A group of rehabilitation hospitals needs a tilt-table gait training robot for patients who cannot yet stand, mostly after a stroke or spinal injury. Training starts with the patient lying down. Over the following weeks the table is raised towards upright, while the machine walks both legs and takes some or all of the body weight. The feet need not push off, but each leg must hold a patient who rests their full weight on one flat foot.

Therapists transfer patients from ward trolleys and fit the machine to each one. If a patient faints, the bed must go flat quickly, also in a power cut. It must stay where it is when power fails, and one helper must be able to lower it by hand. Stop buttons must be within the patient's reach.

Our operator console already exists. It needs a 220 V outlet and a CAN link, and its stop button must act on the robot. The hospitals take 40 robots a year. This is a premium product: safety and service come before cost, but cost still counts.

| Item | Target or limit |
|---|---|
| Patient | up to 135 kg, 1.50 to 1.80 m tall |
| Body weight relief | 2,000 N |
| Bed tilt | flat to at least 70° |
| Upright to flat | within 40 s |
| Hip | 20° back to 50° forward |
| Knee | 5 to 80° |
| Ankle | 35° down to 20° up |
| Pace | 70 steps a minute |
| Lying surface | no higher than the trolleys, 850 mm |
| Room | 3.0 × 1.5 m of floor for the machine itself, 3.0 m ceiling |
| Mass | 400 kg |
| Supply | 220 V, 1,700 W |
| Electrical safety | IEC 60601-1 |

**Design reasoning**

## What the patient asks of the machine

A 135 kg patient weighs 1,324 N. Three cases size the structure: lifting the level bed, hanging in the harness, and standing on one flat foot. For the drives, I take the patient's leg as 10 kg at the foot. The robot's own leg is estimated at 20 kg.

At 70 steps a minute a stride lasts 1.71 s. If the knee bends 60° and back in 45 % of that, it peaks at 30° × 2π / 0.77 s = 245°/s.

## Main choices

| Choice | Option | Result |
|---|---|---|
| Tilting | Fixed hinge, 423 mm high | Pad at 783 mm, but at 70° the longest leg's foot, at its lowest setting, hangs at 96 mm, below the 100 mm beam tops |
| | Fixed hinge, 521 mm high | Feet clear, but the pad is at 881 mm |
| | **Tail on a slider, bed on two struts** | Hinge is 423 mm high at level and 521 mm at 80°, with one drive |
| Leg joints | Motor in line with the reducer | Hip and knee each stand about 80 mm further out |
| | Push rod on a 60 mm crank | 204 N m at the knee needs 3.4 kN, or 4.8 kN at the ends of 90°, at 280 mm/s |
| | **Motor beside the reducer, with a belt** | Narrow, and the reducer's bore stays free for a cable |
| Length lock | Friction clamp | 150 N on a 52 mm lever gives about 4.9 kN; at 0.1 friction on two faces it holds 1.0 kN, too little |
| | **Cone in a dimple** | Holds by form, every 5 mm |

## Raising the bed with a short lever

The slider's price is leverage. At level, the carriage moves only 203 mm per radian of tilt. I estimate 13.2 kN of screw thrust there. Raising the lift carries about 300 kg another 0.3 m out: 900 N m / 0.203 m = 4.4 kN more, so 17.6 kN.

- **Drive:** a 48 N m gear motor turns a Tr32 × 6 screw. At 38 % efficiency that gives 2π × 48 × 0.38 / 0.006 = 19 kN. The screw set is rated 20 kN.
- **Holding:** the lead angle is 3.8°, so the screw locks itself while thread friction stays above about 0.064. A safety nut follows the bronze nut.
- **Thrust path:** two 12 mm pins join nut housing to carriage plate, and two more join plate to lug. Shear is 17,600 / (2 × 113) = 78 MPa.
- **Struts:** 30 × 3 mm stainless tube carries 8.4 kN each; Euler buckling is at about 53 kN.
- **Rear beam:** on each side the strut pushes back 7.8 kN at 0.48 m from the base beam and the gas spring 1.0 kN at 0.385 m, or 4.1 kN m. An 80 × 60 × 5 mm S355 tube sees about 150 MPa.

Two 1,200 N gas springs add 415 N m at level. Outriggers put the rear feet 250 mm behind the rear beam's centre line, under the head end of the level bed.

## Legs that walk in the air

| Joint | Needed, N m | Drive, continuous / peak | Top speed | Output screws hold |
|---|---|---|---|---|
| Hip | 196, leg straight and level | 170 / 459 | 145°/s | 580 |
| Knee | 85, shank level | 87 / 204 | 270°/s | 290 |
| Ankle | about 12, patient not standing | 28 / 70 | 225°/s | 120 |

The hip's need is 98 N × 1.00 m for the patient plus 20 kg at about 0.5 m for the robot. With the leg 40° from plumb it falls to 126 N m. The screws hold by friction: for the hip, 12 × 9 kN × 0.15 × 36 mm. They must be class 12.9.

Hip and knee use 400 W servos, the ankle 100 W, each with a strain wave reducer. Steel cams on the outputs meet fixed 7075 arcs as hard stops. Torque sensors sit in hip and knee.

Thigh and shank each slide on two 12 mm guides and a 16 mm scale rod. The thigh sets from 340 to 460 mm and the shank from 325 to 445 mm. Each hip also moves 25 mm sideways and 60 mm out of the pad, to meet the patient's own joint.

The stirrup reaches under the foot plate. With a patient on one foot, its upright carries 1,324 N × 63.5 mm = 84 N m. Across the hub holes 37 × 10 mm remains, giving 136 MPa. 6061 would yield at only twice that under a load that comes back at every stand, so I use 7075, at about 3.7 times.

## Carrying the body

The harness hangs on two ropes from one winch. Its 40 N m on a 20 mm rope radius gives 2,000 N. A load cell on the gearbox's torque arm measures the relief. The overhead tube takes 570 N m at each foot; 36 × 8 mm S355 has a section modulus of 4,140 mm³, so 138 MPa.

A 6 kN actuator lifts the upper body and hips by 300 mm against about 3 kN. This makes room for pointed toes when the bed is upright. The control uses only the first 40 mm, because higher up the feet would meet the bed's lower cover.

## Making forty a year

| Pieces | Material | Process and what it asks |
|---|---|---|
| Base, bed and upper frames | S235, S355 | Sawn and laser-cut, welded; rail seats milled afterwards |
| Carriage plate, lug, nut housing, thrust block | 7075 | Milled |
| Joint plates, sliding blocks, side bars | 6061 | Milled; hip plates black anodised |
| Fork plates | 6061 | Laser-cut, faced to thickness |
| Rods | 42CrMo4 | Turned, ground, hard chromed |
| Deep covers | ABS, 4 mm | Vacuum-formed with 3° draft; injection tools would not repay |
| Twelve joint cover halves | PA12, 3 mm | Laser-sintered, so humps and bosses need no tools |
| Cuff bands | 6061, 6 mm | Laser-cut, rolled |
| Foot plates | 6061 | Laser-cut, drilled |
| Pad | Plywood, foam, vinyl | Routed, cut, stretched |

Motors, reducers, belts, rails, actuators, winch motor, gas springs, castors and buckles are bought.

## Power, cables and stops

Mains passes through a 2,000 VA medical isolating transformer, which also feeds the console. A 1,500 W supply makes 48 V, and a battery is meant to lay the bed flat. One trunk cable a side loops into the tail and climbs to three servo drives. The drives limit each trunk to 18 A, although one leg's motors could draw 22 A at rated power.

The thigh loom hangs outside the leg. The hip sensor's lead passes through the hollow reducer, and the ankle cable runs between the shank's fork plates, then behind its rods. Two palm buttons beside the hips, and the console's, open two separate channels at the safety relay.

## Assembly and service

1. Weld the base, fit its rails, then the tilt spindle built on the bench, the carriage and the power tray.
2. Pin in the bed and struts; fit the lower cover.
3. Mount the upper body with its hip drives, then lift, winch and electronics.
4. Add the legs, their shanks set to 420 mm at most, then the gas springs at the upright stop, where they are fully out. The control ends the tilt at 70°, so wind the bed the last 10° by hand, with the 13 mm socket.
5. Close the bed's covers and fit the pad, close the base, then fit the overhead tube and harness.

The steel strip over the screw draws out for greasing. The side badges lift off their magnets to bare three of each housing's five screws.

## Check against the brief

- **Patient mass:** missed, as the foot sinks without an ankle brake. The stirrup carries 135 kg at rest by calculation, 136 MPa against 503 MPa; fatigue at its hub holes has to be worked out. Standing also tilts the reducers' bearings, with about 1,324 N × 0.22 m = 291 N m at the hip and 1,324 N × 0.115 m = 152 N m at the ankle; to be compared with the makers' allowed moments, then tested, with the rods, length locks and hip slides. Weight centred 40 mm ahead of the ankle also asks 53 N m of its drive, within the peak but above the continuous 28 N m. A brake must hold those 53 N m, or the patient sinks. Only 6 mm is free behind the motor, next to the heel, so it must sit on the reducer's input, under a deeper outer cover; it adds weight at the foot. Its size, fixing and leads have to be worked out.
- **Patient height:** met by common body proportions, by which 1.50 m needs a 369 mm shank and 1.80 m one of 443 mm. It sets from 325 to 445 mm; 420 mm would serve only up to about 1.71 m. Thighs of 368 to 441 mm fit the 340 to 460 mm setting. At 80° with the lift down, the longest leg at its lowest foot setting would stand about 20 mm deep in the base cover, so the control ends the tilt at 70°, where the hip hangs 59 mm higher. As 443 mm is an average, how many patients need more is to be checked.
- **Relief, 2,000 N:** to be tested. The winch's continuous 40 N m just reaches it before sheave friction; its peak is 60 N m. Two sheaves at about 5 % each ask for 40 / 0.95² = 44 N m, but only while it lifts; its worm gear then holds the load without the motor.
- **Tilt:** met, 80° at the stop, and still 70° with the limit that the longer shank needs.
- **Upright to flat:** met by calculation, 331 mm at 11.25 mm/s = 29 s. Battery lowering is to be tested.
- **Holding and hand lowering:** 55 turns with a 13 mm socket; self-locking to be tested. So is the torque a helper needs, as the dead motor turns too.
- **Hip:** met, 30° back to 60° forward between the stops, as the control holds the lift to 40 mm. Above that the leg could go only 15° back, and above 160 mm only 12°. At 80° with the lift down, the longest leg at its lowest foot setting would strike the base cover. At 70° it passes: the toes swing 1,040 mm below a hip at 1,226 mm, so they pass 186 mm up, over a cover 169 mm high.
- **Knee:** met, 0 to 90°, though full bend needs 20° of hip flexion. Above 40 mm of lift the shank would have to stay within 21° behind the bed's axis, and above 160 mm within 15°, so the knee could bend only that much more than the hip. The control therefore holds the lift to 40 mm, for the hip's sake too, though that leaves the toes less room.
- **Ankle:** met, 45° down to 25° up, but missed on the upright bed, where 40 mm of lift is not enough. At 70° it puts the hip 1,095 mm above the base cover, but the longest leg, plumb with its toes 35° down, takes 905 mm to the ankle and 209 mm below it, or 1,114 mm. There the control stops the toes at 20°, which takes 1,082 mm. This stays open: reshaped covers must give at least 19 mm more room, or the hospitals must say whether 20° is enough.
- **Pace:** knee speed met, 270 against 245°/s. Hip speed isn't shown: 70° as a plain sine takes 129 of its 145°/s, and a real swing is quicker. Accelerating 10 kg at 0.445 m can add 69 N m to the knee's 85, against a 204 N m peak, without the robot's own leg. Both need working out over a whole stride. Long stepping with a heavy patient lying flat exceeds the hip's continuous torque at times; heating to be tested. So is the knee's: it needs 85 N m with the shank at 445 mm, and the ankle brake's weight would make that some 86 N m, against 87 continuous.
- **Lying surface:** met, 783 mm. Sliding a patient across is not solved: even at their lowest setting the hip drives stand 430 + 79 − 360 = 149 mm above the pad on both sides. One must move clear, or a hoist be agreed with the hospitals.
- **Room:** width and height met, 1.27 m and 2.63 m with the lift up. Length met by calculation, through the control's limits. Without them the machine would sweep 3.35 m, from the overhead tube with the bed level and the lift up to a straight leg fully forward on the upright bed. The lift limit saves 0.26 m and the 70° limit 0.11 m, which leaves 3.35 − 0.37 = 2.98 m. Pointed toes reach 0.08 m further, so the control does not point them with the leg fully forward. The transformer stands beside it.
- **Mass:** estimated at 300 kg, perhaps 350; to be weighed.
- **Supply:** missed at full output. 1,500 W at 90 % efficiency draws 1,670 W, and the transformer's losses and the console come on top. The 48 V supply must be capped; how far waits for the console's draw, from the buyer, and the transformer's measured losses.
- **Stops and console:** provided; both channels to be tested. The buttons sit 488 mm from the bed's middle and 110 mm above the hip joint; reach is to be tried with short patients.
- **IEC 60601-1:** to be tested, once its safety factors for the parts that carry the patient are worked out.
- **Cost:** not costed.

Other weak spots: the screw drive has only 8 % in hand with the lift fully up at level; at the control's 40 mm it needs 13.8 kN and has 38 %. The foot buckles pass the tail cover by 27.5 mm at the narrowest hip setting. Set 25 mm further in, they would pass by 2.5 mm and crush a finger, so each hip's sliding block is 105 mm deep and meets its inner hanger while 25.5 mm is still free. The price is a wider stance. The ankles cannot carry a patient on the balls of the feet: 1,324 N × 0.1 m = 132 N m against a 70 N m peak.

## Feet that sink

The model that follows has no ankle brakes yet. They, the cap on the supply and the points left open above hold up its release.

design.py (build123d, millimetres) builds the pieces and their assembly, and ends with product, the parts list, where each made piece names the folder of its shop programs. Its other words: bodies: what moves as one, the first standing still; joins: how the copies of a body hold; joints: a tree, each at 0 in the pose drawn; stops: copies that meet at the end of a range; loops: pins that close a linkage; couples: gears, screws, belts and cables; cables: drawn only; order: each copy with the way it comes from, and how far; show: about six seconds of the product at work; beside: lies by the product; carries: the load of its use; yearly: how many are made in a year; spec: the ratings, loads, sizes and flows of such a product; drives: what moves each axis; tools: tool points with their payload; harnesses: wires and cables with their ends, holds and runs, cut to length. Part 1 of 6:

FILE: design.py
"""Tilt-table gait training robot: a tilting bed on a slider and two struts, with two powered legs and a sling."""
from collections import namedtuple
from contextlib import contextmanager
from functools import cache, partial
from math import acos, asin, atan2, cos, degrees, dist, hypot, pi, radians, sin, sqrt, tan

from build123d import *


# ---------------------------------------------------------------- sizes
# Bed pieces: X out of the pad, Y across, Z toward the head, from the strut pivot.
# Leg pieces: the left leg's, X forward, Y out from a line STANCE beside the bed's middle, Z up the link, from the joint.

TILT, TILT_MAX = 65, 80
LEAN = 90 - TILT
POSE = {"right": (-13, 14, -3), "left": (21, 35, 4)}  # hip, knee and ankle flexion
HIP_RANGE, KNEE_RANGE, ANKLE_RANGE = (-30, 60), (0, 90), (-45, 25)
KNEE_FREE = 20  # from this hip flexion on, the fully bent knee keeps the foot off the bed
THIGH, THIGH_RANGE = 420, (340, 460)
SHANK, SHANK_RANGE = 410, (325, 445)
LIFT_RANGE, DEPTH_RANGE, WIDTH_RANGE, SLING_RANGE = (0, 300), (-10, 50), (0, 25), (-200, 0)  # the lift ends above the ramp, so no gap closes on a hand

PITCH = {3: 0.5, 4: 0.7, 5: 0.8, 6: 1, 8: 1.25, 10: 1.5, 12: 1.75}  # ISO metric coarse
TAP_DRILL = {3: 2.5, 4: 3.3, 5: 4.2, 6: 5, 8: 6.8, 10: 8.5, 12: 10.2}
CLEAR = {3: 3.4, 4: 4.5, 5: 5.5, 6: 6.6, 8: 9, 10: 11, 12: 13.5}
CAP_HEAD = {3: 5.5, 4: 7, 5: 8.5, 6: 10, 8: 13, 10: 16, 12: 18}  # ISO 4762
BUTTON_HEAD = {3: 5.7, 4: 7.6, 5: 9.5, 6: 10.5, 8: 14}  # ISO 7380
SUNK_HEAD = 2.24  # ISO 10642, times the thread
CLINCH = {4: (5.4, 7.9), 5: (6.4, 8.7)}  # self-clinching nuts: hole, body
HIGH_TENSILE = [(3, 25), (4, 20), (5, 16), (5, 22), (6, 30)]  # class 12.9 cap screws, for reducer outputs, profile rails and ankle plates
LEAD_IN = 0.5
RUN = 0.05  # comes off a shaft that slides or turns
PRESS = 0.06  # interference of a press fit
DRAFT = 3  # vacuum-formed covers
SLOPE = tan(radians(DRAFT))
SKIN = 4  # wall of the large covers
SHELL = 3  # wall of the joint covers
SEAM = 0.3  # comes off a trimmed rim
SKIM = 1  # milled off under profile rails and their blocks

# Tilt linkage
PIVOT = (-207, 535)  # the struts' upper pins over the floor
STRUT_FOOT, STRUT_Y, STRUT_D, STRUT_WALL = (-1000, 70), 545, 30, 3
EYE_R, EYE_NECK, STRUT_PIN = 17, 40, 12
STRUT = dist(PIVOT, STRUT_FOOT)
TAIL_PIN_AT, TAIL_PIN = (-120, -200), 20
GAS_FOOT, GAS_TOP, GAS_Y = (-934, 70), (-45, 312), 450  # 563 apart when level, 984 at the upright stop
GAS_TUBE, GAS_ROD, GAS_BODY, GAS_EYE = 23, 10, 505, 12
GAS_PIN = GAS_EYE + 0.2
GAS_LUG_Y, GAS_HORN_Y = (GAS_Y + s * (GAS_PIN / 2 + 5) for s in (-1, 1))

# Base
BEAM, BEAM_W, BEAM_WALL, BEAM_Z, BEAM_Y = 60, 40, 4, 70, 65
BEAM_TOP = BEAM_Z + BEAM / 2
REAR_X, REAR_LENGTH, FRONT_X, FRONT_LENGTH = -1060, 1180, 300, 800
REAR_W, HEAVY_WALL = 80, 5  # the struts bend the rear beam with 4.1 kN m
FOOT_BLOCK, OUTRIGGER = 30, 260
CASTOR_Y, CASTOR_OFF, CASTOR_HOLES = 330, 110, (61.5, 51.5)
PAD_X, PAD_W, PAD_T, PAD_STOCK = (-635, 255), 30, 12, 15
RAIL_Z = BEAM_TOP + PAD_T
RAIL, RAIL_PITCH, RAIL_H, BLOCK_H, BLOCK_L, BLOCK_HOLES = 600, 60, 17.5, 30, 77.5, (36, 32)  # profile rail 20
RAIL_W, BLOCK_THREAD = 20, 6
RAIL_HOLES = [RAIL_PITCH * (k + 0.5) - RAIL / 2 for k in range(RAIL // RAIL_PITCH)]
BASE_RAIL_X = -74
SLED_X, SLED_L, SLED_W, SLED_T, SLED_BLOCKS, SLED_SUNK = -190, 250, 178, 19, 180, 8
SLED_Z = RAIL_Z + BLOCK_H
LUG_W, LUG_FOOT, LUG_SCREWS = 60, 32, [(x, y) for x in (-48, 8) for y in (-15, 15)]
LUG_HEAD, LUG_NECK = 36, 62
NUT_X, NUT_L, NUT_D, NUT_PCD, SCREW_LEAD = -110, 46, 50, 65, 6
NUT_SCREWS = [(NUT_X + x, y) for x in (12, 35) for y in (-33, 33)]
SLED_DOWEL, SLED_DOWEL_L = 12, 30  # grooved pins carry the screw's 18 kN from the nut housing through the plate into the lug
LUG_DOWELS, NUT_DOWELS = ([(x, y) for y in (-15, 15)] for x in (-20, NUT_X + NUT_L / 2))
NUT_ANGLES = (0, 45, 135, 180, 225, 315)
SCREW_Z, SCREW_X, SCREW_THREAD, SCREW_END, SCREW_KEY = 98, -497, 570, 757, -78
BUFFER_T, BUFFER_H, BUFFER_TOP, BUFFER_SCREWS, BUFFER_HOLES = 20, 28, 48, (-87, -63), (-37, -11)
THRUST_X, THRUST_L, THRUST_TOP, THRUST_SCREWS, THRUST_SEAT = -520, 46, 140, 26, round(47 - PRESS, 2)
BRACKET_X, BRACKET_T, GEAR_PILOT = -619, 14, 50
HOOD_X, HOOD_W, HOOD_RIM, HOOD_TOP, HOOD_LOW, HOOD_STEP = (-820, 264), 100, 109, 248, 169, (-484, -417)
HOOD_RIDGE, HOOD_RIDGE_W = 184, 33  # the feet pass on both sides of the ridge
HOOD_SCREWS, NOSE_SCREWS = [(BRACKET_X, -20), (BRACKET_X, 20)], [(243, -BEAM_Y), (243, BEAM_Y)]
HOOD_SLOT, STRIP_W, STRIP_T, STRIP_SCREWS = 140, 46, 3, [(-408, 0), (170, 0)]
ROLLER_D, ROLLER_W, ROLLER_Z, ROLLER_TONGUE, POST = 52, 18, 307, 14, 30
TRAY_X, TRAY_Y, TRAY_Z, TRAY_T, TRAY_TOP = (-875, -145), -425, 45, 3, 134
TRAY_SCREWS = [(x, 80) for x in range(-840, -170, 110)]
LID_Y, LID_POSTS = -104, [(-845, -264), (-215, -330)]
SUPPLY_HOLES = (150, 50)
UNITS = {"supply 48": (-745, -340), "supply 24": (-745, -185), "relay": (-470, -275), "filter": (-330, -150),
         "drive": (-490, -375), "battery": (-305, -370), "shunt": (-570, -138), "switch": (-188, -382)}
UNIT_HOLES = {"relay": 60, "filter": 50, "drive": 90, "battery": 100, "shunt": 90, "switch": 40}
SWITCH_SIZE, SWITCH_NECK = (60, 52, 50), 20
TRAY_CLIPS, CORD_GRIP_AT, CORD_GRIP = {"right": (-170, -300), "left": (-170, -255), "console": (-170, -205)}, (-170, -150), 22
TRUNK_D, LIFT_LEAD_D, MAINS_D = 11, 6, 8
TRAY_HOLE, EARTH_AT = (-585, -235), (-420, -125)
TRAY_SLOT_L, SHELF_SLOT_L, CABLE_SLOT = 60, 30, 28
BOX_AT, BOX_TURN, BOX_SIZE = (-505, 1313), 12, (320, 160, 172)

# Bed frame
TUBE, TUBE_X = 50, -53
TUBE_BACK, TUBE_FRONT = TUBE_X - TUBE / 2, TUBE_X + TUBE / 2
CROSS_Z, CROSS_H, CROSS_HALF = 210, 100, 502
CROSS_TOP = CROSS_Z + CROSS_H / 2
SPINE_Y, SPINE_TOP, SPINE_WALL, LIFT_RAIL_Z = 170, 1402, 6, 1100
TAIL_Y, TAIL_T = 25, 12
PRONG, PRONG_TOP, PRONG_GAP = 18, 250, 0.5
END_T = 10
LIFT_PINS, RAM_PIN = (290, 910), 10
SKID_T, SKID_HALF, SKID_Z = 12, 190, (335, 410)
SKID_SCREWS = [(y, z) for y in (-SPINE_Y, SPINE_Y) for z in (350, 395)]
PANEL_SCREWS, PANEL_END_SCREWS = [(y, z) for y in (-SPINE_Y, SPINE_Y) for z in (445, 745)], [(-482, CROSS_Z), (482, CROSS_Z)]
COVER_SCREWS = [(y, CROSS_Z) for y in (-410, -120, 120, 410)]
KEEL_SCREWS, TAIL_SCREW = (-140, 20), (-50, -232)
TAIL_CLIPS, SPINE_CLIPS, TRUNK_EXITS = {"right": (-48, -130), "left": (-48, -100)}, (700, 735), {"right": (-58, -275), "left": (-28, -275)}

# Side bars and lower cover
BAR_X, BAR_Z, BAR_W, BAR_STEP, BAR_SLOT, BAR_SLOT_TOP, BAR_RELIEF = (-28, 30), (-20, 308), 66, 5, 32, 56, (-5, 114)
BAR_BOLTS = [(-15, CROSS_Z + 32 * k) for k in range(-2, 3)]  # their heads clear the 4 mm fillet round the cross tube
BAR_DOWELS, BAR_DOWEL = [(-17, CROSS_Z + z) for z in (-48, 48)], 10  # they take the strut's moment, which reverses
BAR_SCREWS = [(18, 72 + 46 * k) for k in range(5)]
LOWER_HALF, LOWER_END, LOWER_TOP, LOWER_BACK = 521, 125, 775, -82
TAIL_HALF, TAIL_END, KEEL_BACK = 44, -300, -150  # the feet pass the tail at the narrowest hip width
RAMP, RAMP_X = (355, 460), 85
CHANNEL, CHANNEL_DEEP = (250, 345), 22
RIDGE_HALF, RIDGE_X, SADDLE_SEAM, LAND_Y, TAPE, TAPE_L = 70, 255, 625, 52, 1, 140

# Upper body
SIDE_X, SIDE_Y, SIDE_Z = (-100, 346), (315, 552), (460, 950)  # at the rim
SIDE_RIB, SIDE_RIB_X, SIDE_RIB_END = 14, (195, 305), 524
BADGE_AT, BADGE_D, BADGE_DEEP, BADGE_PCD = (150, 672), 162, 12, 80
MAGNET_PCD, MAGNET_T, BRACE_Y, BRACE_HALF = 130, 3, 385, 45
STOP_AT, STOP_BOX = (488, 692), 76
OPENING = [(280, 499), (415, 499, 6), (425, 513, 6), (446, 513, 6), (456, 531, 6), (487, 531, 12), (487, 634, 12),
           (456, 634, 6), (442, 651, 6), (442, 727, 6), (280, 727)]
HEAD_X, HEAD_HALF, HEAD_SHOULDER, HEAD_TOP, HEAD_TOP_HALF = (-96, 17), 326, 1275, 1468, 215
HEAD_SCREWS = [(y, z) for y in (-245, 245) for z in (985, 1085)]
SLOT_Y, SLOT_W = 104, 46
CHEEK_T = 15
CARRIER_X, BOARD_X, BOARD_T, FOAM_T, VINYL, PIPING = 289, 314, 15, 15, 1, 4
CARRIER = [(215, 745, 30), (248, 1138, 15)]
SEAT_PAD = [(150, 570, 45), (150, 775, 30)]  # the pad runs on under the pelvis
BACK_PAD = [(270, 775, 80), (284, 1125, 200), (148, 1450, 45), (80, 1450, 40), (36, 1418, 60)]
POST_D, COLLAR_WALL = 34, 4
BACK_POST_Z, BACK_SCREWS = 1385, [(-85, 768), (85, 768)]
GANTRY_AT, GANTRY_D, GANTRY_WALL, GANTRY_Y, GANTRY_BEND = (-27, 1217), 36, 8, 364, 120
GANTRY_STUB, GANTRY_RUN, GANTRY_RISE = 25, 228, 43
GANTRY_REACH = 660
FLANGE_D, FLANGE_T, FLANGE_HOLES = 82, 8, (30, 54)
FLANGE_DOWEL, FLANGE_DOWELS = 12, [(0, -27), (0, 27)]  # they take the sling's moment, 570 N m a side
ROPE_Y, ROPE_D = 135, 6  # HMPE braid, 30 kN
SHEAVE_D, SHEAVE_W, SHEAVE_ROOT, SHEAVE_PIN, GUIDE_SHEAVE = 44, 12, 26, 10, (291, 1430)
SHEAVE_SLOT, SHEAVE_CHEEK, SHEAVE_FOOT = SHEAVE_W + 1, 6, 13
SHEAVE_DROP = (GANTRY_D + SHEAVE_D) / 2 + 2  # the tube itself keeps the rope in the groove

# Upper frame and hip slides
PLATE = 8
BACK_X = TUBE_FRONT + BLOCK_H - 2 * SKIM
LIFT_BLOCKS = (865, 1035)
RIB_Y, GUSSET_Y = 292, 209
DECK_X, DECK_Z, DECK_T, DECK_HALF, DECK_LOW = (92, 285), 841, 6, 450, 722
SEAT_T, SEAT_RIB_Y, SEAT_HALF, SEAT_Z = 3, 110, 145, (575, 730)
SEAT_X, SEAT_SLOPE = BOARD_X - SKIN - SEAM - SEAT_T, (269, 566)  # below the pad the cover falls away from the stretched thighs
DEPTH_SHAFTS, DEPTH_Z, DEPTH_D, DEPTH_SPIGOT = (247, 427), 745, 20, 16
HANGER_T, HANGER_X, HANGER_TOP = 30, (108, 229), 768
DEPTH_PINS, DEPTH_PIN_Z = (-62, 168), 798
SLIDE_X, SLIDE_W, SLIDE_HALF, SLIDE_SHAFTS, SLIDE_D = -260, 60, 97, (-67, 67), 25  # from the hip
SLIDE_Y = (239, 344)  # the block meets the inner hanger while the foot buckles are still 25 clear of the tail
SLIDE_BOLTS = [(SLIDE_X + x, z) for x in (-19, 19) for z in (-38, 38)]
NEMA_HOLES, NEMA_PILOT = 31, 22  # NEMA 17
WINCH_AT, WINCH_D, WINCH_HALF, WINCH_PCD = (232, 892), 20, 28, 65
CELL_X, CELL_PINS, CELL_BALL, ARM_T = 135, (853, 930), 9, 6
SHELF_X, SHELF_Y, SHELF_T = (-62, 279), 218, 3
SHELF_SCREWS = [(x, y) for x in (160, 262) for y in (355, 435)]
DRIVE_XS, DRIVE_Y, DRIVE_SIZE = (190, 222, 254), 280, (110, 26, 62)
NODE_AT, NODE_SIZE, NODE_POST = (80, 325), (120, 200), 8
NODE_HOLES = [(x, y) for x in (-54, 54) for y in (-94, -34, 26, 94)]
NODE_POSTS = [(NODE_AT[0] + x, NODE_AT[1] + y) for x, y in NODE_HOLES]
LOOM_D, LOOM_HOLE = 14, 20
SHELF_WAYS = {"loom": ((222, 487), LOOM_D, LOOM_HOLE), "hip": ((170, 500), 8, 17), "sensor": ((135, 470), 3, 17),  # place, cable, hole
              "trunk": ((-35, 470), TRUNK_D, 17), "lift": ((-8, 445), LIFT_LEAD_D, 17)}
SHELF_SLOT, DECK_WAY = (60, 480), (150, 150)
HIP_WAY, SENSOR_POSTS, SENSOR_POST = (-200, 0), [(-62, 9.5), (-180, 9.5)], 55

# Legs
HIP_AT = (440, 582)
STANCE = 25  # sets the legs out, so no finger is crushed between foot buckles and tail
Reducer = namedtuple("Reducer", "size ratio od flange pcd m body depth out length bore shaft out_d out_pcd in_d in_pcd in_m pilot")
Motor = namedtuple("Motor", "side length pilot pcd m shaft reach box box_size")
Stop = namedtuple("Stop", "arc travel cam")  # the fixed arc's ends and the link's swing, both from X toward Z; the cam's thickness
Stage = namedtuple("Stage", "reducer motor stop seat sunk big small belt width heading outlet")
# Strain wave units and servo motors by their catalogue sizes; belts HTD 5M, on pulleys that leave all four motor screws open to a key
HIP = Stage(Reducer(32, 160, 147, 11, 132, 5, 115, 32.5, 25, 65.5, 36, 44, 97, 72, 54, 45, 4, 52), Motor(60, 126, 50, 70, 4, 14, 30, 62, (16, 8)),
            Stop((-100, 100), HIP_RANGE, 6), 344, 21, 44, 38, 90, 15, 180, 180)
KNEE = Stage(Reducer(25, 100, 115, 9, 102, 4, 90, 27.5, 21, 55.5, 29, 35, 76, 57, 42, 35.5, 3, 44), Motor(60, 114, 50, 70, 4, 14, 30, 51, (24, 18)),
             Stop((-100, 100), (-KNEE_RANGE[1], -KNEE_RANGE[0]), 3), 305, 18, 38, 38, 76, 10, 90, 180)
ANKLE = Stage(Reducer(17, 100, 84, 7, 74, 3, 64, 28.5, 20, 56.5, 19, 24, 54, 40, 32, 25.5, 3, 30), Motor(40, 66, 30, 46, 3, 8, 25, 32, (16, 8)),
              Stop((140, 250), ANKLE_RANGE, 3), 237, 20, 26, 22, 64, 10, 150, 90)
STOP_FINGER, PILOT_DEEP = 25, 3
BELT_PITCH, BELT_BACK, BELT_LAND = 5, 1.2, 0.6
MOTOR_WALL, TENSION = 6, 3
HIP_PLATE, KNEE_PLATE, ANKLE_PLATE = 12, 10, 12
INNER = 182  # the housings' inner faces
GUIDE_X, GUIDE_Y, GUIDE_D = 42, 196, 12
SCALE_X, SCALE_Y, SCALE_D, TICK = 44, 272, 16, 5
GUIDES = [(-GUIDE_X, GUIDE_Y), (GUIDE_X, GUIDE_Y)]
FLAT, GUIDE_FLAT, GUIDE_SET = 1.5, 1, 7  # depths of the flats on the rods; height of the set screw that clocks a guide
GUIDE_GROOVE = (6, 3)  # width and depth; it leaves 1 mm all round the stop screw's tip
DIMPLE, LEVER_TIP, LEVER_FREE = 4.4, 1.6, 540  # the lever's cone seats in a dimple at each tick, and one and a half turns free it
LEVER_NUT_X, LEVER_NUT_L = 52, 12.5
SCALE_PLAY = 0.3  # the two guides locate a sliding block; the scale rod floats in it until the lever clamps it
FORK_T, FORK_IN, FORK_OUT = 6, 208, 258
FORK_X, FORK_WING, FORK_PILOT = (-52, 62), -88, 24
SPACER_X, SPACER_T, FORK_POST, POST_SPIGOT = 56, 12, 10, 7
HOLDER_H, HOLDER_Y, HOLDER_DEEP = 35, 181, 28
HOLDER_BOLTS = [(x, z) for x in (-26, 26) for z in (8, 27)]
Fork = namedtuple("Fork", "holder socket top deep spacer posts")  # heights on the link
THIGH_FORK = Fork(-170, -137, -45, 80, (-135, -47), [(-40, -70), (-40, -120)])
SHANK_FORK = Fork(-218, -200, -146, 44, (-200, -146), [(-38, -140), (-9, -172), (28, -130), (-44, -198)])
FORK_BOSS = (30, -162)
BARREL_D, HIP_SENSOR, SENSOR_WELL, HIP_BOLTS, LINER_D, LINER_MOUTH = 80, (92, 20), 14, 46, 14, 9
KNEE_SENSOR_D, KNEE_SPIGOT, KNEE_BOLTS, KNEE_PIVOT, KNEE_HORN = 68, 8, 38, 12, -14
HIP_DOWEL, DOWEL, DOWEL_DEEP, KNEE_BLOCK_DOWELS = 8, 6, 10, [(-44, 106), (44, 106)]
KNEE_BLOCK_Z, ANKLE_BLOCK_Z, BLOCK_FRONT = (62, 138), (46, 72), 58
KNEE_STOP, ANKLE_STOP, KNEE_LEVER, ANKLE_LEVER, KNEE_GRIP, ANKLE_GRIP = 120, 58, 73, 18, 4, 16
LEVER_TURN = {("thigh", "right"): 205, ("thigh", "left"): 190, ("shank", "right"): 160, ("shank", "left"): 10}
GRIP_Y, GRIP_T, GRIP_SCREWS = 218, 14, (-5, 5)
LOOM_IN, LOOM_OUT = (-44, SCALE_Y), (-44, 235)
HIP_SHAPE = [(-185, -78, 8), (42, -78, 22), (79, -38, 22), (79, 38, 22), (42, 78, 22), (-185, 78, 8)]
HIP_COVER_Y, HIP_SPLIT, HIP_REAR = (302, 362, 394, 430), 342, -168
HIP_COVER_SCREWS, HIP_INNER_SCREWS = [(x, z) for x in (-46, -104) for z in (-54, 54)], [(-130, -56), (-130, 56)]
HIP_CLIPS = (-15, -150)
KNEE_SHAPE = [(-68, 148, 16), (-68, -26, 26), (-32, -66, 26), (32, -66, 26), (63, -30, 26), (63, 16, 10), (69, 28, 10), (69, 148, 10)]
KNEE_COVER_Y, KNEE_COVER_SCREWS = (318, 376), [(51, 55), (51, 94)]
KNEE_BLOCK_BOLTS = [(x, z) for x in (-46, 46) for z in (74, 124)]
ANKLE_SHAPE = [(-122, 114, 10), (-122, 35, 16), (-28, -76, 24), (24, -76, 24), (64, -28, 24), (64, 78, 9), (-62, 78, 10), (-100, 110, 12)]
ANKLE_DISH = [(-50, -14, 14), (-20, -56, 12), (10, -56, 12), (38, -10, 10), (-12, 4, 14), (-20, 42, 10), (-50, 42, 10)]
ANKLE_LAND = [(-36, -10, 10), (-13, -42, 8), (32, -42), (46, 12), (-8, 48), (-36, 48)]  # the step in the dish
ANKLE_COVER_Y, ANKLE_COVER_HOLES, ANKLE_BOSS = 296, [(x, z) for z in (60, 26) for x in (46, 6)], (-108, 96)
ANKLE_COVER_SCREWS = ANKLE_COVER_HOLES[:3]
ANKLE_PLATE_BOLTS = (-36, -12, 12, 36)
HANDLE_Y, HANDLE_W, HANDLE_T, HANDLE_SCREWS = 322, 25, 8, (SLIDE_X - 20, SLIDE_X + 20)
CUFF_PLATE, CUFF_BAND, CUFF_FOAM, WEBBING, CUFF_FLAT, CUFF_TAIL, CUFF_SLOTS = 6, 6, 8, 1.5, 36, 105, 68
CUFF_LAP, CUFF_TAPE, SLIDER_TURNS = 100, (CUFF_BAND - WEBBING) / 2, (18, 46)
Cuff = namedtuple("Cuff", "x z back front band foam")  # back: the band's radius, for a large leg; front: the soft part's, as it is drawn in
THIGH_CUFF, SHANK_CUFF = Cuff(26, -228, 94, 70, 62, 104), Cuff(0, -186, 70, 54, 56, 84)
SOLE_Z, SOLE_X, SOLE_Y, SOLE_T, TREAD, INSOLE = -76, (-92, 174), (56, 180), 6, 18, 3
STIRRUP_T, STIRRUP_HALF, STIRRUP_TIP, STIRRUP_R, HUB_PCD, HUB_PILOT = 10, 30, 102, 8.5, 24, 11
STIRRUP_SCREWS = [(x, y) for x in (-20, 20) for y in (118, 143)]
# The ankle's axis is set 58, 75 or 92 above the tread, and 87 or 62 ahead of the heel
STIRRUP_STEPS, SOLE_STEPS = [k * HUB_PCD / sqrt(2) for k in range(3)], (0, 25)

# Sling
VEST_AT, VEST_LEAN, VEST_DEEP, VEST_WIDE, VEST_R, VEST_H = (-105, 1447), 20, 196, 330, 58, 130
SHOULDER_LEAN, STRAP_W = 9, 25
HOOK_H, HOOK_W, HOOK_D, HANG = 88, 48, 9, 85


# ---------------------------------------------------------------- sketches and features

def polar(r, angle, centre=(0, 0)):
    return centre[0] + r * cos(radians(angle)), centre[1] + r * sin(radians(angle))


def ring(pcd, count, start=0, centre=(0, 0)):
    return [polar(pcd / 2, start + 360 * k / count, centre) for k in range(count)]


def grid(size, centre=(0, 0)):
    return [(centre[0] + i * size[0] / 2, centre[1] + j * size[1] / 2) for i in (-1, 1) for j in (-1, 1)]


def corners(u0, u1, v0, v1, r=0):
    return [(u0, v0, r), (u1, v0, r), (u1, v1, r), (u0, v1, r)]


def both_sides(half):
    """An outline that is symmetric about u = 0, from its right half."""
    half = [p for p in half if p[0]]
    return half + [(-p[0], *p[1:]) for p in reversed(half)]


def turns(points):
    """Each corner of an outline: its place, radius, and the unit ways in and out."""
    at = [Vector(*p[:2]) for p in points]
    for k, p in enumerate(points):
        yield at[k], p[2] if len(p) > 2 else 0, (at[k] - at[k - 1]).normalized(), (at[(k + 1) % len(at)] - at[k]).normalized()


def outline(points):
    """A face through corners (u, v) or (u, v, radius)."""
    stations = []
    for at, r, a, b in turns(points):
        half = acos(max(-1, min(1, a.dot(b)))) / 2
        middle = at + (b - a).normalized() * (r / cos(half) - r) if r else None
        stations.append((at - a * r * tan(half), middle, at + b * r * tan(half)))
    edges = []
    for k, (start, middle, end) in enumerate(stations):
        if (start - stations[k - 1][2]).length > 1e-6:
            edges.append(Edge.make_line(stations[k - 1][2], start))
        if middle is not None:
            edges.append(Edge.make_three_point_arc(start, middle, end))
    return Face(Wire(edges))


def inset(points, by):
    """An anticlockwise outline moved inward."""
    moved = []
    for at, r, a, b in turns(points):
        p = at + Vector(-a.Y - b.Y, a.X + b.X) * (by / (1 + a.dot(b)))
        moved.append((p.X, p.Y, max(r - by * (1 if a.cross(b).Z > 0 else -1), 0.5) if r else 0))
    return moved


def rect(u0, u1, v0, v1, r=0):
    return outline(corners(u0, u1, v0, v1, r))


def disc(d, at=(0, 0)):
    return Face(Wire.make_circle(d / 2, Plane((*at, 0))))


def slot(at, length, width, angle=0):
    half = (length + width) / 2
    return rect(-half, half, -width / 2, width / 2, width / 2).moved(Location((*at, 0), angle))


def sector(r0, r1, a0, a1):
    inner, outer = ([polar(r, a) for a in (a0, (a0 + a1) / 2, a1)] for r in (r0, r1))
    return Face(Wire([Edge.make_line(inner[0], outer[0]), Edge.make_three_point_arc(*outer), Edge.make_line(outer[2], inner[2]), Edge.make_three_point_arc(*inner[::-1])]))


def point(axis, uv, height):
    """Sketches across X have (y, z), across Y (x, z), across Z (x, y)."""
    return {"X": (height, uv[0], uv[1]), "Y": (uv[0], height, uv[1]), "Z": (uv[0], uv[1], height)}[axis[-1]]


def way(axis):
    return Vector(point(axis, (0, 0), -1 if axis[0] == "-" else 1)) if isinstance(axis, str) else Vector(axis)


def across(axis, height):
    return {"X": Plane.YZ.offset(height), "Y": Plane.XZ.offset(-height), "Z": Plane.XY.offset(height)}[axis]


def on(axis, uv=(0, 0), height=0):
    """The place whose z points along the axis."""
    turn = {"+Z": (0, 0, 0), "-Z": (180, 0, 0), "+Y": (-90, 0, 0), "-Y": (90, 0, 0), "+X": (0, 90, 0), "-X": (0, -90, 0)}[axis]
    return Location(point(axis, uv, height), turn)


def pad(axis, sketch, start, end, mode=Mode.ADD):
    faces = [across(axis, start) * f for f in (sketch if isinstance(sketch, list) else [sketch])]
    extrude(faces, amount=abs(end - start), dir=way(axis) * (1 if end > start else -1), mode=mode)


def pocket(axis, sketch, start, end):
    pad(axis, sketch, start, end, Mode.SUBTRACT)


def taper(axis, sections, mode=Mode.ADD):
    """A ruled loft through (height, corners)."""
    loft([across(axis, h) * outline(points) for h, points in sections], ruled=True, mode=mode)


def spun(profile, mode=Mode.ADD):
    """A revolve about Z of corners (radius, z)."""
    revolve(Plane.XZ * outline(profile), Axis.Z, mode=mode)


def holes(axis, places, d, start, end):
    pocket(axis, [disc(d, p) for p in places], start, end)


def tapped(axis, places, m, start, end):
    """Blind threads, with the tap drill's run-out below them."""
    holes(axis, places, m, start, end)
    holes(axis, places, TAP_DRILL[m], end, end + 2 * PITCH[m] * (1 if end > start else -1))


def counterbored(axis, places, m, start, seat, end):
    holes(axis, places, CAP_HEAD[m] + 1.5, start, seat)
    holes(axis, places, CLEAR[m], seat, end)


def seats(axis, places, d, start, end):
    """Reamed or bored holes with a lead-in at the start."""
    holes(axis, places, d, start, end)
    into = way(axis) * (1 if end > start else -1)
    add([Solid.make_cone(d / 2 + LEAD_IN, d / 2, LEAD_IN, Plane(point(axis, p, start), z_dir=into)) for p in places], mode=Mode.SUBTRACT)


def round_off(part, axis, r, *ends):
    """Rounds the rim of the first (0) or last (-1) face along the axis."""
    levels = part.faces().sort_by(Axis((0, 0, 0), way(axis)))
    fillet([e for k in ends for e in levels[k].outer_wire().edges()], r)


def bar_profile(d, z0, z1, bore=0, edge=LEAD_IN):
    return [(bore / 2, z0), (d / 2 - edge, z0), (d / 2, z0 + edge), (d / 2, z1 - edge), (d / 2 - edge, z1), (bore / 2, z1)]


def grown(core, by):
    """A faceted core with its faces moved out and its edges rounded by that much."""
    return core.solid().offset_3d([], by, kind=Kind.ARC)


def blended(body, r):
    """The body with its shallow creases rounded."""
    normals = {}
    for face in body.faces():
        for edge in face.edges():
            normals.setdefault(edge, []).append(face.normal_at(edge @ 0.5))
    return body.fillet(r, [edge for edge, pair in normals.items() if 3 < pair[0].get_angle(pair[-1]) < 80])


# A bent strip starts at its plane's origin, runs along x and is thick along z; runs are flats and (angle, inner radius).
Strip = namedtuple("Strip", "plane t across runs")


def strip(axis, path, t, r, width):
    """The strip whose middle follows a path drawn across the axis."""
    at = [Vector(point(axis, p, 0)) for p in path]
    ways = [(b - a).normalized() for a, b in zip(at, at[1:])]
    up = ways[0].cross(way(axis))
    runs, taken = [], 0
    for k, a in enumerate(ways):
        angle = -degrees(atan2(a.cross(ways[k + 1]).dot(way(axis)), a.dot(ways[k + 1]))) if k + 1 < len(ways) else 0
        inner = path[k + 1][2] if len(path[k + 1]) > 2 else r
        back = (inner + t / 2) * tan(radians(abs(angle)) / 2)
        runs += [(at[k + 1] - at[k]).length - taken - back, (angle, inner)]
        taken = back
    return Strip(Plane(at[0] - up * t / 2, ways[0], up), t, width, runs[:-1])


def stations(s):
    """Each run of a strip with the place where it starts."""
    here = s.plane.location
    for run in s.runs:
        yield here, run
        if isinstance(run, tuple):
            centre = run[1] + s.t if run[0] > 0 else -run[1]
            here = here * Pos(0, 0, centre) * Rot(0, -run[0], 0) * Pos(0, 0, -centre)
        else:
            here = here * Pos(run, 0, 0)


def fold(s):
    for here, run in stations(s):
        section = here * (Plane.YZ * rect(*s.across, 0, s.t))
        if isinstance(run, tuple):
            angle, inner = run
            hinge = Axis((0, 0, inner + s.t), (0, -1, 0)) if angle > 0 else Axis((0, 0, -inner), (0, 1, 0))
            revolve(section, hinge.located(here), abs(angle))
        else:
            extrude(section, amount=run, dir=Plane(here).x_dir)


def folded(s):
    with BuildPart() as p:
        fold(s)
    return p.part


def turned(profile):
    with BuildPart() as p:
        spun(profile)
    return p.part


def mirrored(left):
    with BuildPart() as p:
        add(left)
        mirror(about=Plane.XZ, mode=Mode.REPLACE)
    return p.part


def box_tube(axis, w, h, wall, start, end):
    pad(axis, rect(-w / 2, w / 2, -h / 2, h / 2, 1.5 * wall), start, end)
    pocket(axis, rect(wall - w / 2, w / 2 - wall, wall - h / 2, h / 2 - wall, wall / 2), start, end)


# ---------------------------------------------------------------- the list of pieces

ALU, STEEL, STRONG, STAINLESS = "aluminium 6061-T6", "mild steel S235", "structural steel S355", "stainless steel 304"
GALVANISED, POM = "galvanised steel DX51D", "acetal (POM)"
TOUGH = "alloy steel 42CrMo4"  # bar as sold, quenched and tempered
CREAM, GRAPHITE, FRAME, BLUE = "#ece6cc paint", "#48494a paint", "#d8d4c2 paint", "#5d6f96 plastic"
BLACK, GREY_CLOTH, PALE_CLOTH = "#262524 fabric", "#9a938a fabric", "#c9c3b4 fabric"
PIECES, MAKERS, FLIPS = {}, {}, {}
FLIP = {"y": Location(), "x": Rot(0, 0, 180), "z": Rot(180, 0, 0)}  # turns a piece that is symmetric in that axis for the right side


def listed(name, maker, flip="y", **facts):
    PIECES.setdefault(name, facts)
    MAKERS.setdefault(name, maker)
    FLIPS[name] = FLIP[flip]
    return name


def title(maker):
    return maker.__name__[5:].replace("_", " ").capitalize()


def made(material, finish, flip="y", **facts):
    def enter(maker):
        listed(title(maker), maker, flip, folder=maker.__name__[5:], material=material, finish=finish, **facts)
        return maker
    return enter


def bought(what, material, finish, grams, flip="y", **facts):
    def enter(maker):
        listed(title(maker), maker, flip, bought=what, material=material, finish=finish, grams=grams, **facts)
        return maker
    return enter


def threads(axis, places, m, start, end, male=False, pitch=None):
    return [{"male": male, "d": m, "pitch": pitch or PITCH[m], "from": point(axis, p, start), "to": point(axis, p, end)} for p in places]


CENTRE = [(0, 0)]


# ---------------------------------------------------------------- standard parts

def hexagon(flats):
    return outline(ring(flats / cos(pi / 6), 6))


def make_screw(kind, m, length):
    tip = min(0.12 * m, 0.6)
    shank = [(0, -length), (m / 2 - tip, -length), (m / 2, tip - length), (m / 2, 0)]
    with BuildPart() as p:
        if kind == "Cap":
            r, top = CAP_HEAD[m] / 2, m
            spun(shank + [(r, 0), (r, 0.9 * m), (0.9 * r, m), (0, m)])
        elif kind == "Button":
            r, top = BUTTON_HEAD[m] / 2, 0.55 * m
            spun(shank + [(r, 0), (r, 0.08 * m), (0.8 * r, 0.33 * m), (0.45 * r, top), (0, top)])
        elif kind == "Countersunk":
            r, top = SUNK_HEAD * m / 2, 0
            spun(shank[:-1] + [(m / 2, m / 2 - r), (r, 0), (0, 0)])
        else:
            top = 0
            spun(shank + [(0, 0)])
        pocket("Z", hexagon({"Cap": 0.8, "Button": 0.6, "Countersunk": 0.6, "Set": 0.5}[kind] * m), top, top - 0.45 * m)
    return p.part


def screw(kind, m, length):
    standard = {"Cap": "ISO4762", "Button": "ISO7380", "Countersunk": "ISO10642", "Set": "ISO4026"}[kind]
    facts = {"bought": f"{standard} M{m}x{length}", "finish": "stainless steel"}
    if kind == "Cap" and (m, length) in HIGH_TENSILE:
        facts.update(bought=f"{standard} M{m}x{length} 12.9", material="alloy steel", finish="blackened steel")
    return listed(f"{kind} screw M{m}x{length}", partial(make_screw, kind, m, length), **facts)


def make_shoulder_screw(d, length, m, thread):
    with BuildPart() as p:
        spun(bar_profile(d + 6, 0, 0.7 * d))
        pad("Z", disc(d - RUN), 0, -length)
        spun(bar_profile(m, -length - thread, 1 - length))
        pocket("Z", hexagon(d / 2), 0.7 * d, 0.3 * d)
    return p.part


def shoulder_screw(d, length):
    """A shoulder is up to 0.25 longer than its name."""
    m, thread = d - 2, d + 1
    return listed(f"Shoulder screw {d}x{length:.0f}", partial(make_shoulder_screw, d, length, m, thread), material="alloy steel",
                  bought=f"shoulder screw ISO 7379 {d} x {length:.0f}, M{m}", finish="blackened steel",
                  threads=threads("Z", CENTRE, m, -length, -length - thread, True))


def bush(bore, od, length):
    return listed(f"Bush {bore}x{length}", partial(turned, bar_profile(od + PRESS, 0, length, bore, 0.4)),
                  bought=f"wrapped plain bearing bush {bore} x {od} x {length}, PTFE lined", material="bronze", finish="bronze")


def clinch_nut(m):
    shank, body = (d / 2 for d in CLINCH[m])
    return listed(f"Clinch nut M{m}", partial(turned, [(m / 2, -0.9), (shank, -0.9), (shank, 0), (body, 0), (body, 2), (m / 2, 2)]), bought=f"CLINCH M{m}")


def grooved_pin(standard, d, length, z0, z1):
    """Its grooves raise it between z0 and z1."""
    plain, r = bar_profile(d, 0, length), (d + PRESS) / 2
    return listed(f"Grooved pin {d}x{length}", partial(turned, plain[:3] + [(d / 2, z0), (r, z0 + 1), (r, z1 - 1), (d / 2, z1)] + plain[3:]),
                  bought=f"grooved pin {d} x {length}, steel, {standard}", material="steel", finish="bright steel")


def link_dowel():
    return grooved_pin("ISO 8745", DOWEL, 16, 1, 8)


def make_standoff(m, length, deep):
    with BuildPart() as p:
        pad("Z", hexagon(CAP_HEAD[m]), 0, length)
        holes("Z", CENTRE, m, 0, deep)
        holes("Z", CENTRE, m, length, length - deep)
    return p.part


def standoff(m, length):
    deep = min(length / 2, 3 * m)
    return listed(f"Standoff M{m}x{length:g}", partial(make_standoff, m, length, deep), bought=f"hexagon standoff M{m} x {length:g}, female both ends",
                  material="steel", finish="zinc steel", threads=threads("Z", CENTRE, m, 0, deep) + threads("Z", CENTRE, m, length, length - deep))


def make_post(m, length, stud):
    with BuildPart() as p:
        pad("Z", hexagon(CAP_HEAD[m]), 0, length)
        spun(bar_profile(m, -stud, 1, edge=0.3))
        holes("Z", CENTRE, m, length, length - 2 * m)
    return p.part


def post(name, m, length, stud):
    listed(name, partial(make_post, m, length, stud), bought=f"hexagon standoff M{m} x {length:g}, male and female", material="steel", finish="zinc steel",
           threads=threads("Z", CENTRE, m, 0, -stud, True) + threads("Z", CENTRE, m, length, length - 2 * m))


COVER_POST = HOOD_LOW - SKIN - 3 - RAIL_Z
post("Cover post", 6, COVER_POST, 10)
post("Board post", 3, NODE_POST, SHELF_T)
post("Clip post", 4, SENSOR_POST, 8)


def washer(m, od, t, material="stainless steel"):
    return listed(f"Washer {m}x{od}x{t:g}", partial(turned, bar_profile(od, 0, t, m + 0.4, 0.3)),
                  bought=f"{material} washer {m + 0.4} x {od} x {t:g}", material=material, finish=material)


CLIP_T, CLIP_ARM = 1.2, 8  # band; from the loop's bore to the screw


def make_clip(d):
    with BuildPart() as p:
        pad("Y", disc(d + 2 * CLIP_T, (0, d / 2 + CLIP_T)), -5, 5)
        pad("Z", outline([(0, -5), (d / 2 + 13, -5, 4), (d / 2 + 13, 5, 4), (0, 5)]), 0, 2 * CLIP_T)
        holes("Y", [(0, d / 2 + CLIP_T)], d, -5, 5)
        holes("Z", [(d / 2 + CLIP_ARM, 0)], 4.4, 0, 2 * CLIP_T)
    return p.part


def clip(d):
    return listed(f"Cable clip {d}", partial(make_clip, d), bought=f"nylon P-clip {d} mm, 10 wide, M4, black", material="PA6", finish="black plastic", grams=1)


@bought("two-screw cord grip for 8 mm mains cord, ribbed jaws, holds 150 N", "PA6", "black plastic", 5)
def make_cord_grip():
    with BuildPart() as p:
        pad("Z", rect(-7, 7, -CORD_GRIP / 2 - 6, CORD_GRIP / 2 + 6, 3), 0, 12)
        holes("X", [(0, 6)], MAINS_D - 0.4, -7, 7)
        holes("Z", ring(CORD_GRIP, 2, 90), CLEAR[4], 0, 12)
    return p.part


def grommet(bore, hole, wall):
    r, lip = hole / 2, hole / 2 + 1.5
    profile = [(bore / 2, -2), (lip, -2, 1), (lip, 0), (r, 0), (r, wall), (lip, wall), (lip, wall + 2, 1), (bore / 2, wall + 2)]
    return listed(f"Grommet {bore}x{wall}", partial(turned, profile), bought=f"rubber grommet {bore} x {hole} x {wall}", material="rubber EPDM", finish="black rubber")


def make_oval_grommet(length, wall):
    with BuildPart() as p:
        pad("Z", slot((0, 0), length, CABLE_SLOT), 0, wall)
        for z in (-2, wall):
            pad("Z", slot((0, 0), length, CABLE_SLOT + 3), z, z + 2)
        pocket("Z", slot((0, 0), length, CABLE_SLOT - 6), -2, wall + 2)
    return p.part


def oval_grommet(length, wall):
    return listed(f"Oval grommet {length + CABLE_SLOT}", partial(make_oval_grommet, length, wall), bought=f"oval rubber grommet {length + CABLE_SLOT} x {CABLE_SLOT} x {wall}",
                  material="rubber EPDM", finish="black rubber")


GUIDEWAY = "profile rail and carriage 20, standard, 600 long, 17.8 kN"
RAIL_SECTION = both_sides([(10, 0), (10, 5), (7.3, 8), (7.3, 11), (10, 13.5), (10, 16), (8.5, RAIL_H)])


@bought(GUIDEWAY, "bearing steel", "bright steel", 1330)
def make_rail():
    with BuildPart() as p:
        pad("X", outline(RAIL_SECTION), -RAIL / 2, RAIL / 2)
        holes("Z", [(x, 0) for x in RAIL_HOLES], 6, 0, RAIL_H)
        holes("Z", [(x, 0) for x in RAIL_HOLES], 9.5, 9, RAIL_H)
    return p.part


@bought(GUIDEWAY, "bearing steel", "bright steel", 300, threads=threads("Z", grid(BLOCK_HOLES), 5, BLOCK_H, BLOCK_H - BLOCK_THREAD))
def make_rail_block():
    with BuildPart() as p:
        pad("X", rect(-22, 22, 4.6, BLOCK_H), -25.25, 25.25)
        pad("X", rect(-21, 21, 5, BLOCK_H - 1), -BLOCK_L / 2, BLOCK_L / 2)
        pocket("X", outline(inset(RAIL_SECTION, -0.05)), -BLOCK_L / 2, BLOCK_L / 2)
        holes("Z", grid(BLOCK_HOLES), 5, BLOCK_H, BLOCK_H - BLOCK_THREAD)
    return p.part


EYE = 20  # thickness of a linear actuator's eyes


def actuator_case(closed, tube, rod, motor, can):
    """Rear pin on the origin along y, tube along z, motor beside it at +y."""
    with BuildPart() as p:
        pad("Z", slot((0, motor / 2), motor, motor + 4, 90), 20, 62)
        round_off(p, "Z", 2.5, 0, -1)
        pad("Y", outline([(-12, -12, 12), (12, -12, 12), (12, 21), (-12, 21)]), -EYE / 2, EYE / 2)
        pad("Z", disc(tube), 62, closed - 22)
        pad("Z", disc(motor - 4, (0, motor)), 62, 62 + can)
        holes("Z", CENTRE, rod + 0.2, 62, closed)
        holes("Y", CENTRE, 10.1, -EYE, EYE)
    return p.part


def actuator_rod(closed, rod):
    """Front pin on the origin along y."""
    with BuildPart() as p:
        spun(bar_profile(rod, 62 - closed, 12, edge=1))
        pocket("X", [rect(EYE / 2, rod, -20, 12), rect(-rod, -EYE / 2, -20, 12)], -rod, rod)
        holes("Y", CENTRE, 10.1, -EYE, EYE)
    return p.part


# ---------------------------------------------------------------- covers of the bed and base
# Each formed cover is its outer body less the body one wall further in, which is also the forming tool.

def drafted(axis, points, rim, top, less=0):
    """A body on an outline at the rim that leans in by the draft; it runs on past the rim."""
    past = rim + (30 if rim > top else -30)
    pull = way(axis) * (1 if top > rim else -1)
    with BuildPart(mode=Mode.PRIVATE) as p:
        pad(axis, outline(inset(points, less)), past, top)
        draft([f for f in p.faces() if abs(f.normal_at().dot(pull)) < 0.5], Plane(way(axis) * rim, z_dir=pull), DRAFT)
    add(p.part)


def cut_out(axis, sketch, start, end, place=Location()):
    return [place * Solid.extrude(across(axis, start) * f, way(axis) * (end - start)) for f in (sketch if isinstance(sketch, list) else [sketch])]


def leaning(at, turn):
    return Pos(at) * Rot(*turn).inverse() * Pos(at).inverse()


def formed(body, axis, rim, beyond, windows):
    add(body(0))
    add(body(SKIN), mode=Mode.SUBTRACT)
    pocket(axis, rect(-2000, 2000, -2000, 2000), rim, beyond)
    add([solid for window in windows for solid in cut_out(*window)], mode=Mode.SUBTRACT)


def ramp_profile(less):
    return inset([(-200, -400), (0, -400), (0, RAMP[0]), (RAMP_X, RAMP[1]), (RAMP_X, 950), (-200, 950)], less)

@cache
def lower_body(wall, r=12):
    plan = both_sides([(TAIL_HALF, TAIL_END), (TAIL_HALF, 78), (106, LOWER_END), (445, LOWER_END), (472, 88), (LOWER_HALF, 88), (LOWER_HALF, LOWER_TOP + 40)])
    with BuildPart() as core:
        drafted("X", plan, LOWER_BACK, RAMP_X, r)
        pad("Y", outline(ramp_profile(r)), -600, 600, Mode.INTERSECT)
        for side in (-1, 1):  # a channel behind each leg
            floor = lambda deep: [(x - deep, z) for x, z, _ in ramp_profile(r)[1:5]] + [(200, 940), (200, -390)]
            flanks = [(CHANNEL[0] - 8, -4), (CHANNEL[0] + 14, CHANNEL_DEEP), (CHANNEL[1] - 14, CHANNEL_DEEP), (CHANNEL[1] + 8, -4)]
            taper("Y", [(side * y, floor(deep)) for y, deep in flanks], Mode.SUBTRACT)
    return blended(grown(core.part, r - wall), 6 + wall)


LOWER_WINDOWS = [("X", [rect(y - BAR_W / 2 - 1, y + BAR_W / 2 + 1, 60, BAR_Z[1] + 7, 10.5) for y in (-STRUT_Y, STRUT_Y)], LOWER_BACK, 5)]  # it goes on over the side bars


@made("ABS", CREAM)
def make_lower_cover():
    with BuildPart() as p:
        formed(lower_body, "X", LOWER_BACK + SEAM, -200, LOWER_WINDOWS)
        pocket("Z", rect(-200, 200, -600, 600), LOWER_TOP, 950)
        holes("Y", [TAIL_SCREW], CLEAR[5], -80, 80)
        holes("Y", TRUNK_EXITS.values(), 17, -80, 0)
    return p.part


@cache
def keel_body(wall, r=10):
    plan = both_sides([(TAIL_HALF, TAIL_END), (TAIL_HALF, 78), (106, LOWER_END), (240, LOWER_END), (240, 300)])
    with BuildPart() as core:
        drafted("X", plan, LOWER_BACK, KEEL_BACK + r, r)
    return grown(core.part, r - wall)


KEEL_WINDOWS = [("X", rect(-LUG_HEAD / 2 - 2, LUG_HEAD / 2 + 2, -300, -160, 6), KEEL_BACK - 1, KEEL_BACK + 6)]  # the tilt lug swings here


@made("ABS", CREAM)
def make_keel_cover():
    with BuildPart() as p:
        formed(keel_body, "X", LOWER_BACK - SEAM, 0, KEEL_WINDOWS)
        pocket("Z", rect(-200, 0, -100, 100), -245, -400)
        holes("X", [(y, z) for y in (-TAIL_Y, TAIL_Y) for z in KEEL_SCREWS], CLEAR[5], KEEL_BACK, KEEL_BACK + SKIN)
    return p.part


@made("ABS", CREAM)
def make_lower_back():
    edge = LOWER_HALF - SKIN - 1
    with BuildPart() as p:
        pad("X", outline(both_sides([(48, 270, 4), (48, LOWER_END + 6, 4), (edge, LOWER_END + 6, 4), (edge, LOWER_TOP, 4)])), LOWER_BACK, TUBE_BACK)
        holes("X", COVER_SCREWS + PANEL_SCREWS + PANEL_END_SCREWS, CLEAR[5], LOWER_BACK, TUBE_BACK)
        pocket("X", rect(-SKID_HALF - 1, SKID_HALF + 1, SKID_Z[0] - 1, SKID_Z[1] + 1, 9), LOWER_BACK, TUBE_BACK)
        pocket("X", [slot((y, 250), 285, GAS_TUBE + 5, 90) for y in (-GAS_Y, GAS_Y)], LOWER_BACK, TUBE_BACK)  # it goes on over the gas springs
    return p.part


def saddle(low, top):
    profile = [(-30, 318), (RIDGE_X, RAMP[1] - 6), (RIDGE_X, top + 30), (-30, top + 30)]
    with BuildPart() as core:
        pad("Y", outline(inset(profile, 8)), 8 - RIDGE_HALF, RIDGE_HALF - 8)
    with BuildPart() as p:
        add(grown(core.part, 8))
        add(grown(core.part, 8 - SHELL), mode=Mode.SUBTRACT)
        pad("X", [rect(s * LAND_Y - 16, s * LAND_Y + 16, RAMP[1] + 10, top) for s in (-1, 1)], RAMP_X, RAMP_X + TAPE + SHELL)  # lands for the tape
        pocket("Y", outline(ramp_profile(-TAPE)), -100, 100)
        pad("Z", rect(-50, 300, -100, 100), low, top, Mode.INTERSECT)
    return p.part


@made("PA12", CREAM)
def make_saddle():
    return saddle(0, SADDLE_SEAM)


@made("PA12", CREAM)
def make_saddle_top():  # keeps the chest cover's notch shut up to the top of the lift
    return saddle(SADDLE_SEAM + SEAM, LOWER_TOP)


@made("foam", "white foam")
def make_saddle_tape():
    with BuildPart() as p:
        pad("X", rect(-12, 12, -TAPE_L, 0, 2), RAMP_X, RAMP_X + TAPE)
    return p.part


@cache
def side_body(wall, r=16):
    (x0, x1), (z0, z1) = SIDE_X, SIDE_Z
    with BuildPart() as core:
        drafted("Y", [(x0, z0), (x1, z0), (x1, z1 - 32), (x1 - 32, z1), (x0, z1)], SIDE_Y[0], SIDE_Y[1] - r, r)
    with BuildPart() as rib:  # stiffens the underside; its open end lets air in to the drives
        drafted("Y", corners(*SIDE_RIB_X, z0 - SIDE_RIB, z0 + 60), SIDE_Y[0], SIDE_RIB_END - 9, 9)
    with BuildPart() as p:
        bodies = [grown(core.part, r - wall), grown(rib.part, 9 - wall)]
        add(bodies)
        fillet([e for e in new_edges(*bodies, combined=p.part) if e.center().Y > SIDE_Y[0]], 4 + wall)
        floor = BADGE_D / 2 + 4 + wall * tan(pi / 8)
        with Locations(on("+Y", BADGE_AT, SIDE_Y[1] - BADGE_DEEP - wall)):
            Cone(floor, floor + 20, 20, align=(Align.CENTER, Align.CENTER, Align.MIN), mode=Mode.SUBTRACT)
        for edge_r, size in ((floor, 3 + wall), (floor + BADGE_DEEP, 7 - wall)):
            fillet([e for e in p.edges().filter_by(GeomType.CIRCLE) if abs(e.radius - edge_r) < 0.01], size)
    return p.part


STOP_SEAT = Pos(SIDE_X[1] - (STOP_AT[0] - SIDE_Y[0]) * SLOPE + 0.02, *STOP_AT) * Rot(0, 0, DRAFT) * on("+X")
STOP_SCREWS = [(-26, 0), (26, 0)]
BADGE_SCREWS = ring(BADGE_PCD, 3, 90, BADGE_AT)
BRACE_SEAT = Pos(SIDE_X[0] + (BRACE_Y - SIDE_Y[0]) * SLOPE, BRACE_Y, DECK_Z + SHELF_T) * Rot(0, 0, -DRAFT)  # on the rear wall
BRACE_SCREWS, BRACE_FEET = [(-32, 20), (32, 20)], [(50, -32), (50, 32)]
SIDE_TILTS = [(0, 0, DRAFT), (DRAFT, 0, 0)]  # each window is cut square to the opposite wall
SIDE_WINDOWS = [("X", outline(OPENING), 328, 356, leaning((340, 430, 0), SIDE_TILTS[0])),
                ("Z", rect(LOWER_BACK - 2, RAMP_X + 4, 200, LOWER_HALF + 3, 4.5), 450, 488, leaning((0, 430, 466), SIDE_TILTS[1]))]  # the lower cover slides in here


@made("ABS", CREAM)
def make_side_housing_left():
    with BuildPart() as p:
        formed(side_body, "Y", SIDE_Y[0], 200, SIDE_WINDOWS)
        add([Solid.make_cylinder(d / 2, 12, Plane(STOP_SEAT * Pos(*at, -8))) for d, at in ((16, (0, 0)), *((CLEAR[4], s) for s in STOP_SCREWS))], mode=Mode.SUBTRACT)
        holes("Y", BADGE_SCREWS, CLEAR[5], 520, 560)
        add(cut_out("X", [disc(CLEAR[6], at) for at in BRACE_SCREWS], -1, SKIN + 1, BRACE_SEAT), mode=Mode.SUBTRACT)
    return p.part


@made("ABS", CREAM)
def make_side_housing_right():
    return mirrored(make_side_housing_left())


@bought("self-adhesive disc magnet 20 x 3, NdFeB, 35 N", "steel", "nickel", 7)
def make_badge_magnet():  # the badge lifts off with a suction cup and bares the housing's screws
    return turned(bar_profile(20, 0, MAGNET_T, edge=0.3))


@made("stainless steel 430", "polished stainless steel")
def make_badge():
    with BuildPart() as p:
        pad("Z", disc(BADGE_D), 0, 1.5)
    return p.part


CHEST = strip("Y", [(RAMP_X + 4, SIDE_Z[0] + 2), (SEAT_SLOPE[0], SIDE_Z[0] + 2, 8), (BOARD_X - 2, SEAT_SLOPE[1], 12), (BOARD_X - 2, 740), (CARRIER_X - 2, 740),
                    (CARRIER_X - 2, SIDE_Z[1] - 2, 12), (HEAD_X[1] + 1, SIDE_Z[1] - 2)], SKIN, SKIN, (0.5 - SIDE_Y[0], SIDE_Y[0] - 0.5))


@made("ABS", CREAM)
def make_chest_cover():
    with BuildPart() as p:
        fold(CHEST)
        pocket("X", [rect(160, 330, 450, 727), rect(-330, -160, 450, 727)], 262, 360)  # the legs come out here
        pocket("X", [rect(y - 12, y + 12, 730, DEPTH_Z + 14) for y in (-DEPTH_SHAFTS[0], DEPTH_SHAFTS[0])], 280, 302)
        pocket("Z", rect(0, RIDGE_X + 4, -RIDGE_HALF - 3, RIDGE_HALF + 3, 8), 450, 470)
        pocket("Z", [slot((WINCH_AT[0] + 21, y), 36, 16, 90) for y in (-ROPE_Y, ROPE_Y)], 940, 960)
        holes("X", BACK_SCREWS, CLEAR[8], 280, 295)
    return p.part


HEAD_PLAN = [(HEAD_HALF, SIDE_Z[1] - 40), (HEAD_HALF, HEAD_SHOULDER), (HEAD_TOP_HALF + 38, HEAD_TOP - 32), (HEAD_TOP_HALF - 8, HEAD_TOP)]
BOSS_D = 76


@cache
def head_body(wall, r=14):
    with BuildPart() as core:
        drafted("X", both_sides(HEAD_PLAN), HEAD_X[0], HEAD_X[1] - r, r)
    return grown(core.part, r - wall)


HEAD_FRONT = HEAD_X[1]
HEAD_WINDOWS = [("X", [slot((y, 1215), 140, SLOT_W, 90) for y in (-SLOT_Y, SLOT_Y)] + [slot((y, 1200), 36, 22, 90) for y in (-290, 290)], HEAD_FRONT - 6, HEAD_FRONT),
                ("X", [slot((y, BACK_POST_Z + 60), 120, SLOT_W + 4, 90) for y in (-SLOT_Y, SLOT_Y)], HEAD_FRONT - 30, HEAD_FRONT),
                *(("Y", slot((GANTRY_AT[0] - 50, GANTRY_AT[1]), 100, BOSS_D + 2), side * 308, side * 340) for side in (-1, 1))]


@made("ABS", CREAM)
def make_head_cover():
    with BuildPart() as p:
        formed(head_body, "X", HEAD_X[0] + SEAM, -200, HEAD_WINDOWS)
        pocket("Z", rect(-200, 200, -400, 400), 800, SIDE_Z[1] + 1)
        holes("X", HEAD_SCREWS, CLEAR[5], HEAD_FRONT - 6, HEAD_FRONT)
    return p.part


CHEEK_SEAT = Pos(HEAD_X[0], HEAD_HALF + 0.02, 0) * Rot(0, 0, -DRAFT) * Pos(0, CHEEK_T / 2, 0)


@made("ABS", CREAM)
def make_cheek():
    low = SIDE_Z[1] + 1
    with BuildPart() as p:
        with BuildSketch(Plane.XZ):
            with BuildLine():
                Polyline((8, 1176), (8, low), (392, low), (392, low + 8))
                ThreePointArc((392, low + 8), (244, 1108), (80, 1170))
                Line((80, 1170), (8, 1176))
            make_face()
        extrude(amount=CHEEK_T / 2, both=True)
    return p.part


REAR_SCREWS = [(y, z) for y in (-RIB_Y, RIB_Y) for z in (850, 1000, 1150)]


@made("ABS", CREAM)
def make_upper_back():
    x, edge = HEAD_X[0], SIDE_Y[0] - 0.5
    with BuildPart() as p:
        plan = [(edge, SIDE_Z[0]), (edge, SIDE_Z[1] + 1), (HEAD_HALF, SIDE_Z[1] + 1)] + [(*q, 14) for q in HEAD_PLAN[1:]]
        pad("X", outline(both_sides(plan)), x - SKIN, x)
        holes("X", REAR_SCREWS, CLEAR[4], x - SKIN, x)
        pocket("X", [slot((y, z + 16 * k), 90, 6) for y in (-75, 75) for z in (800, 1320) for k in range(5)], x - SKIN, x)
    return p.part


@cache
def lid_body(wall, r=12):
    with BuildPart() as core:
        drafted("Z", corners(*TRAY_X, TRAY_Y, LID_Y), TRAY_Z, TRAY_TOP - r, r)
    return grown(core.part, r - wall)


# The top is closed against spills; the air goes in and out by the end walls.
LID_VENTS = [slot((y, z), 70, 7) for y in (-360, -265, -170) for z in (88, 104)]
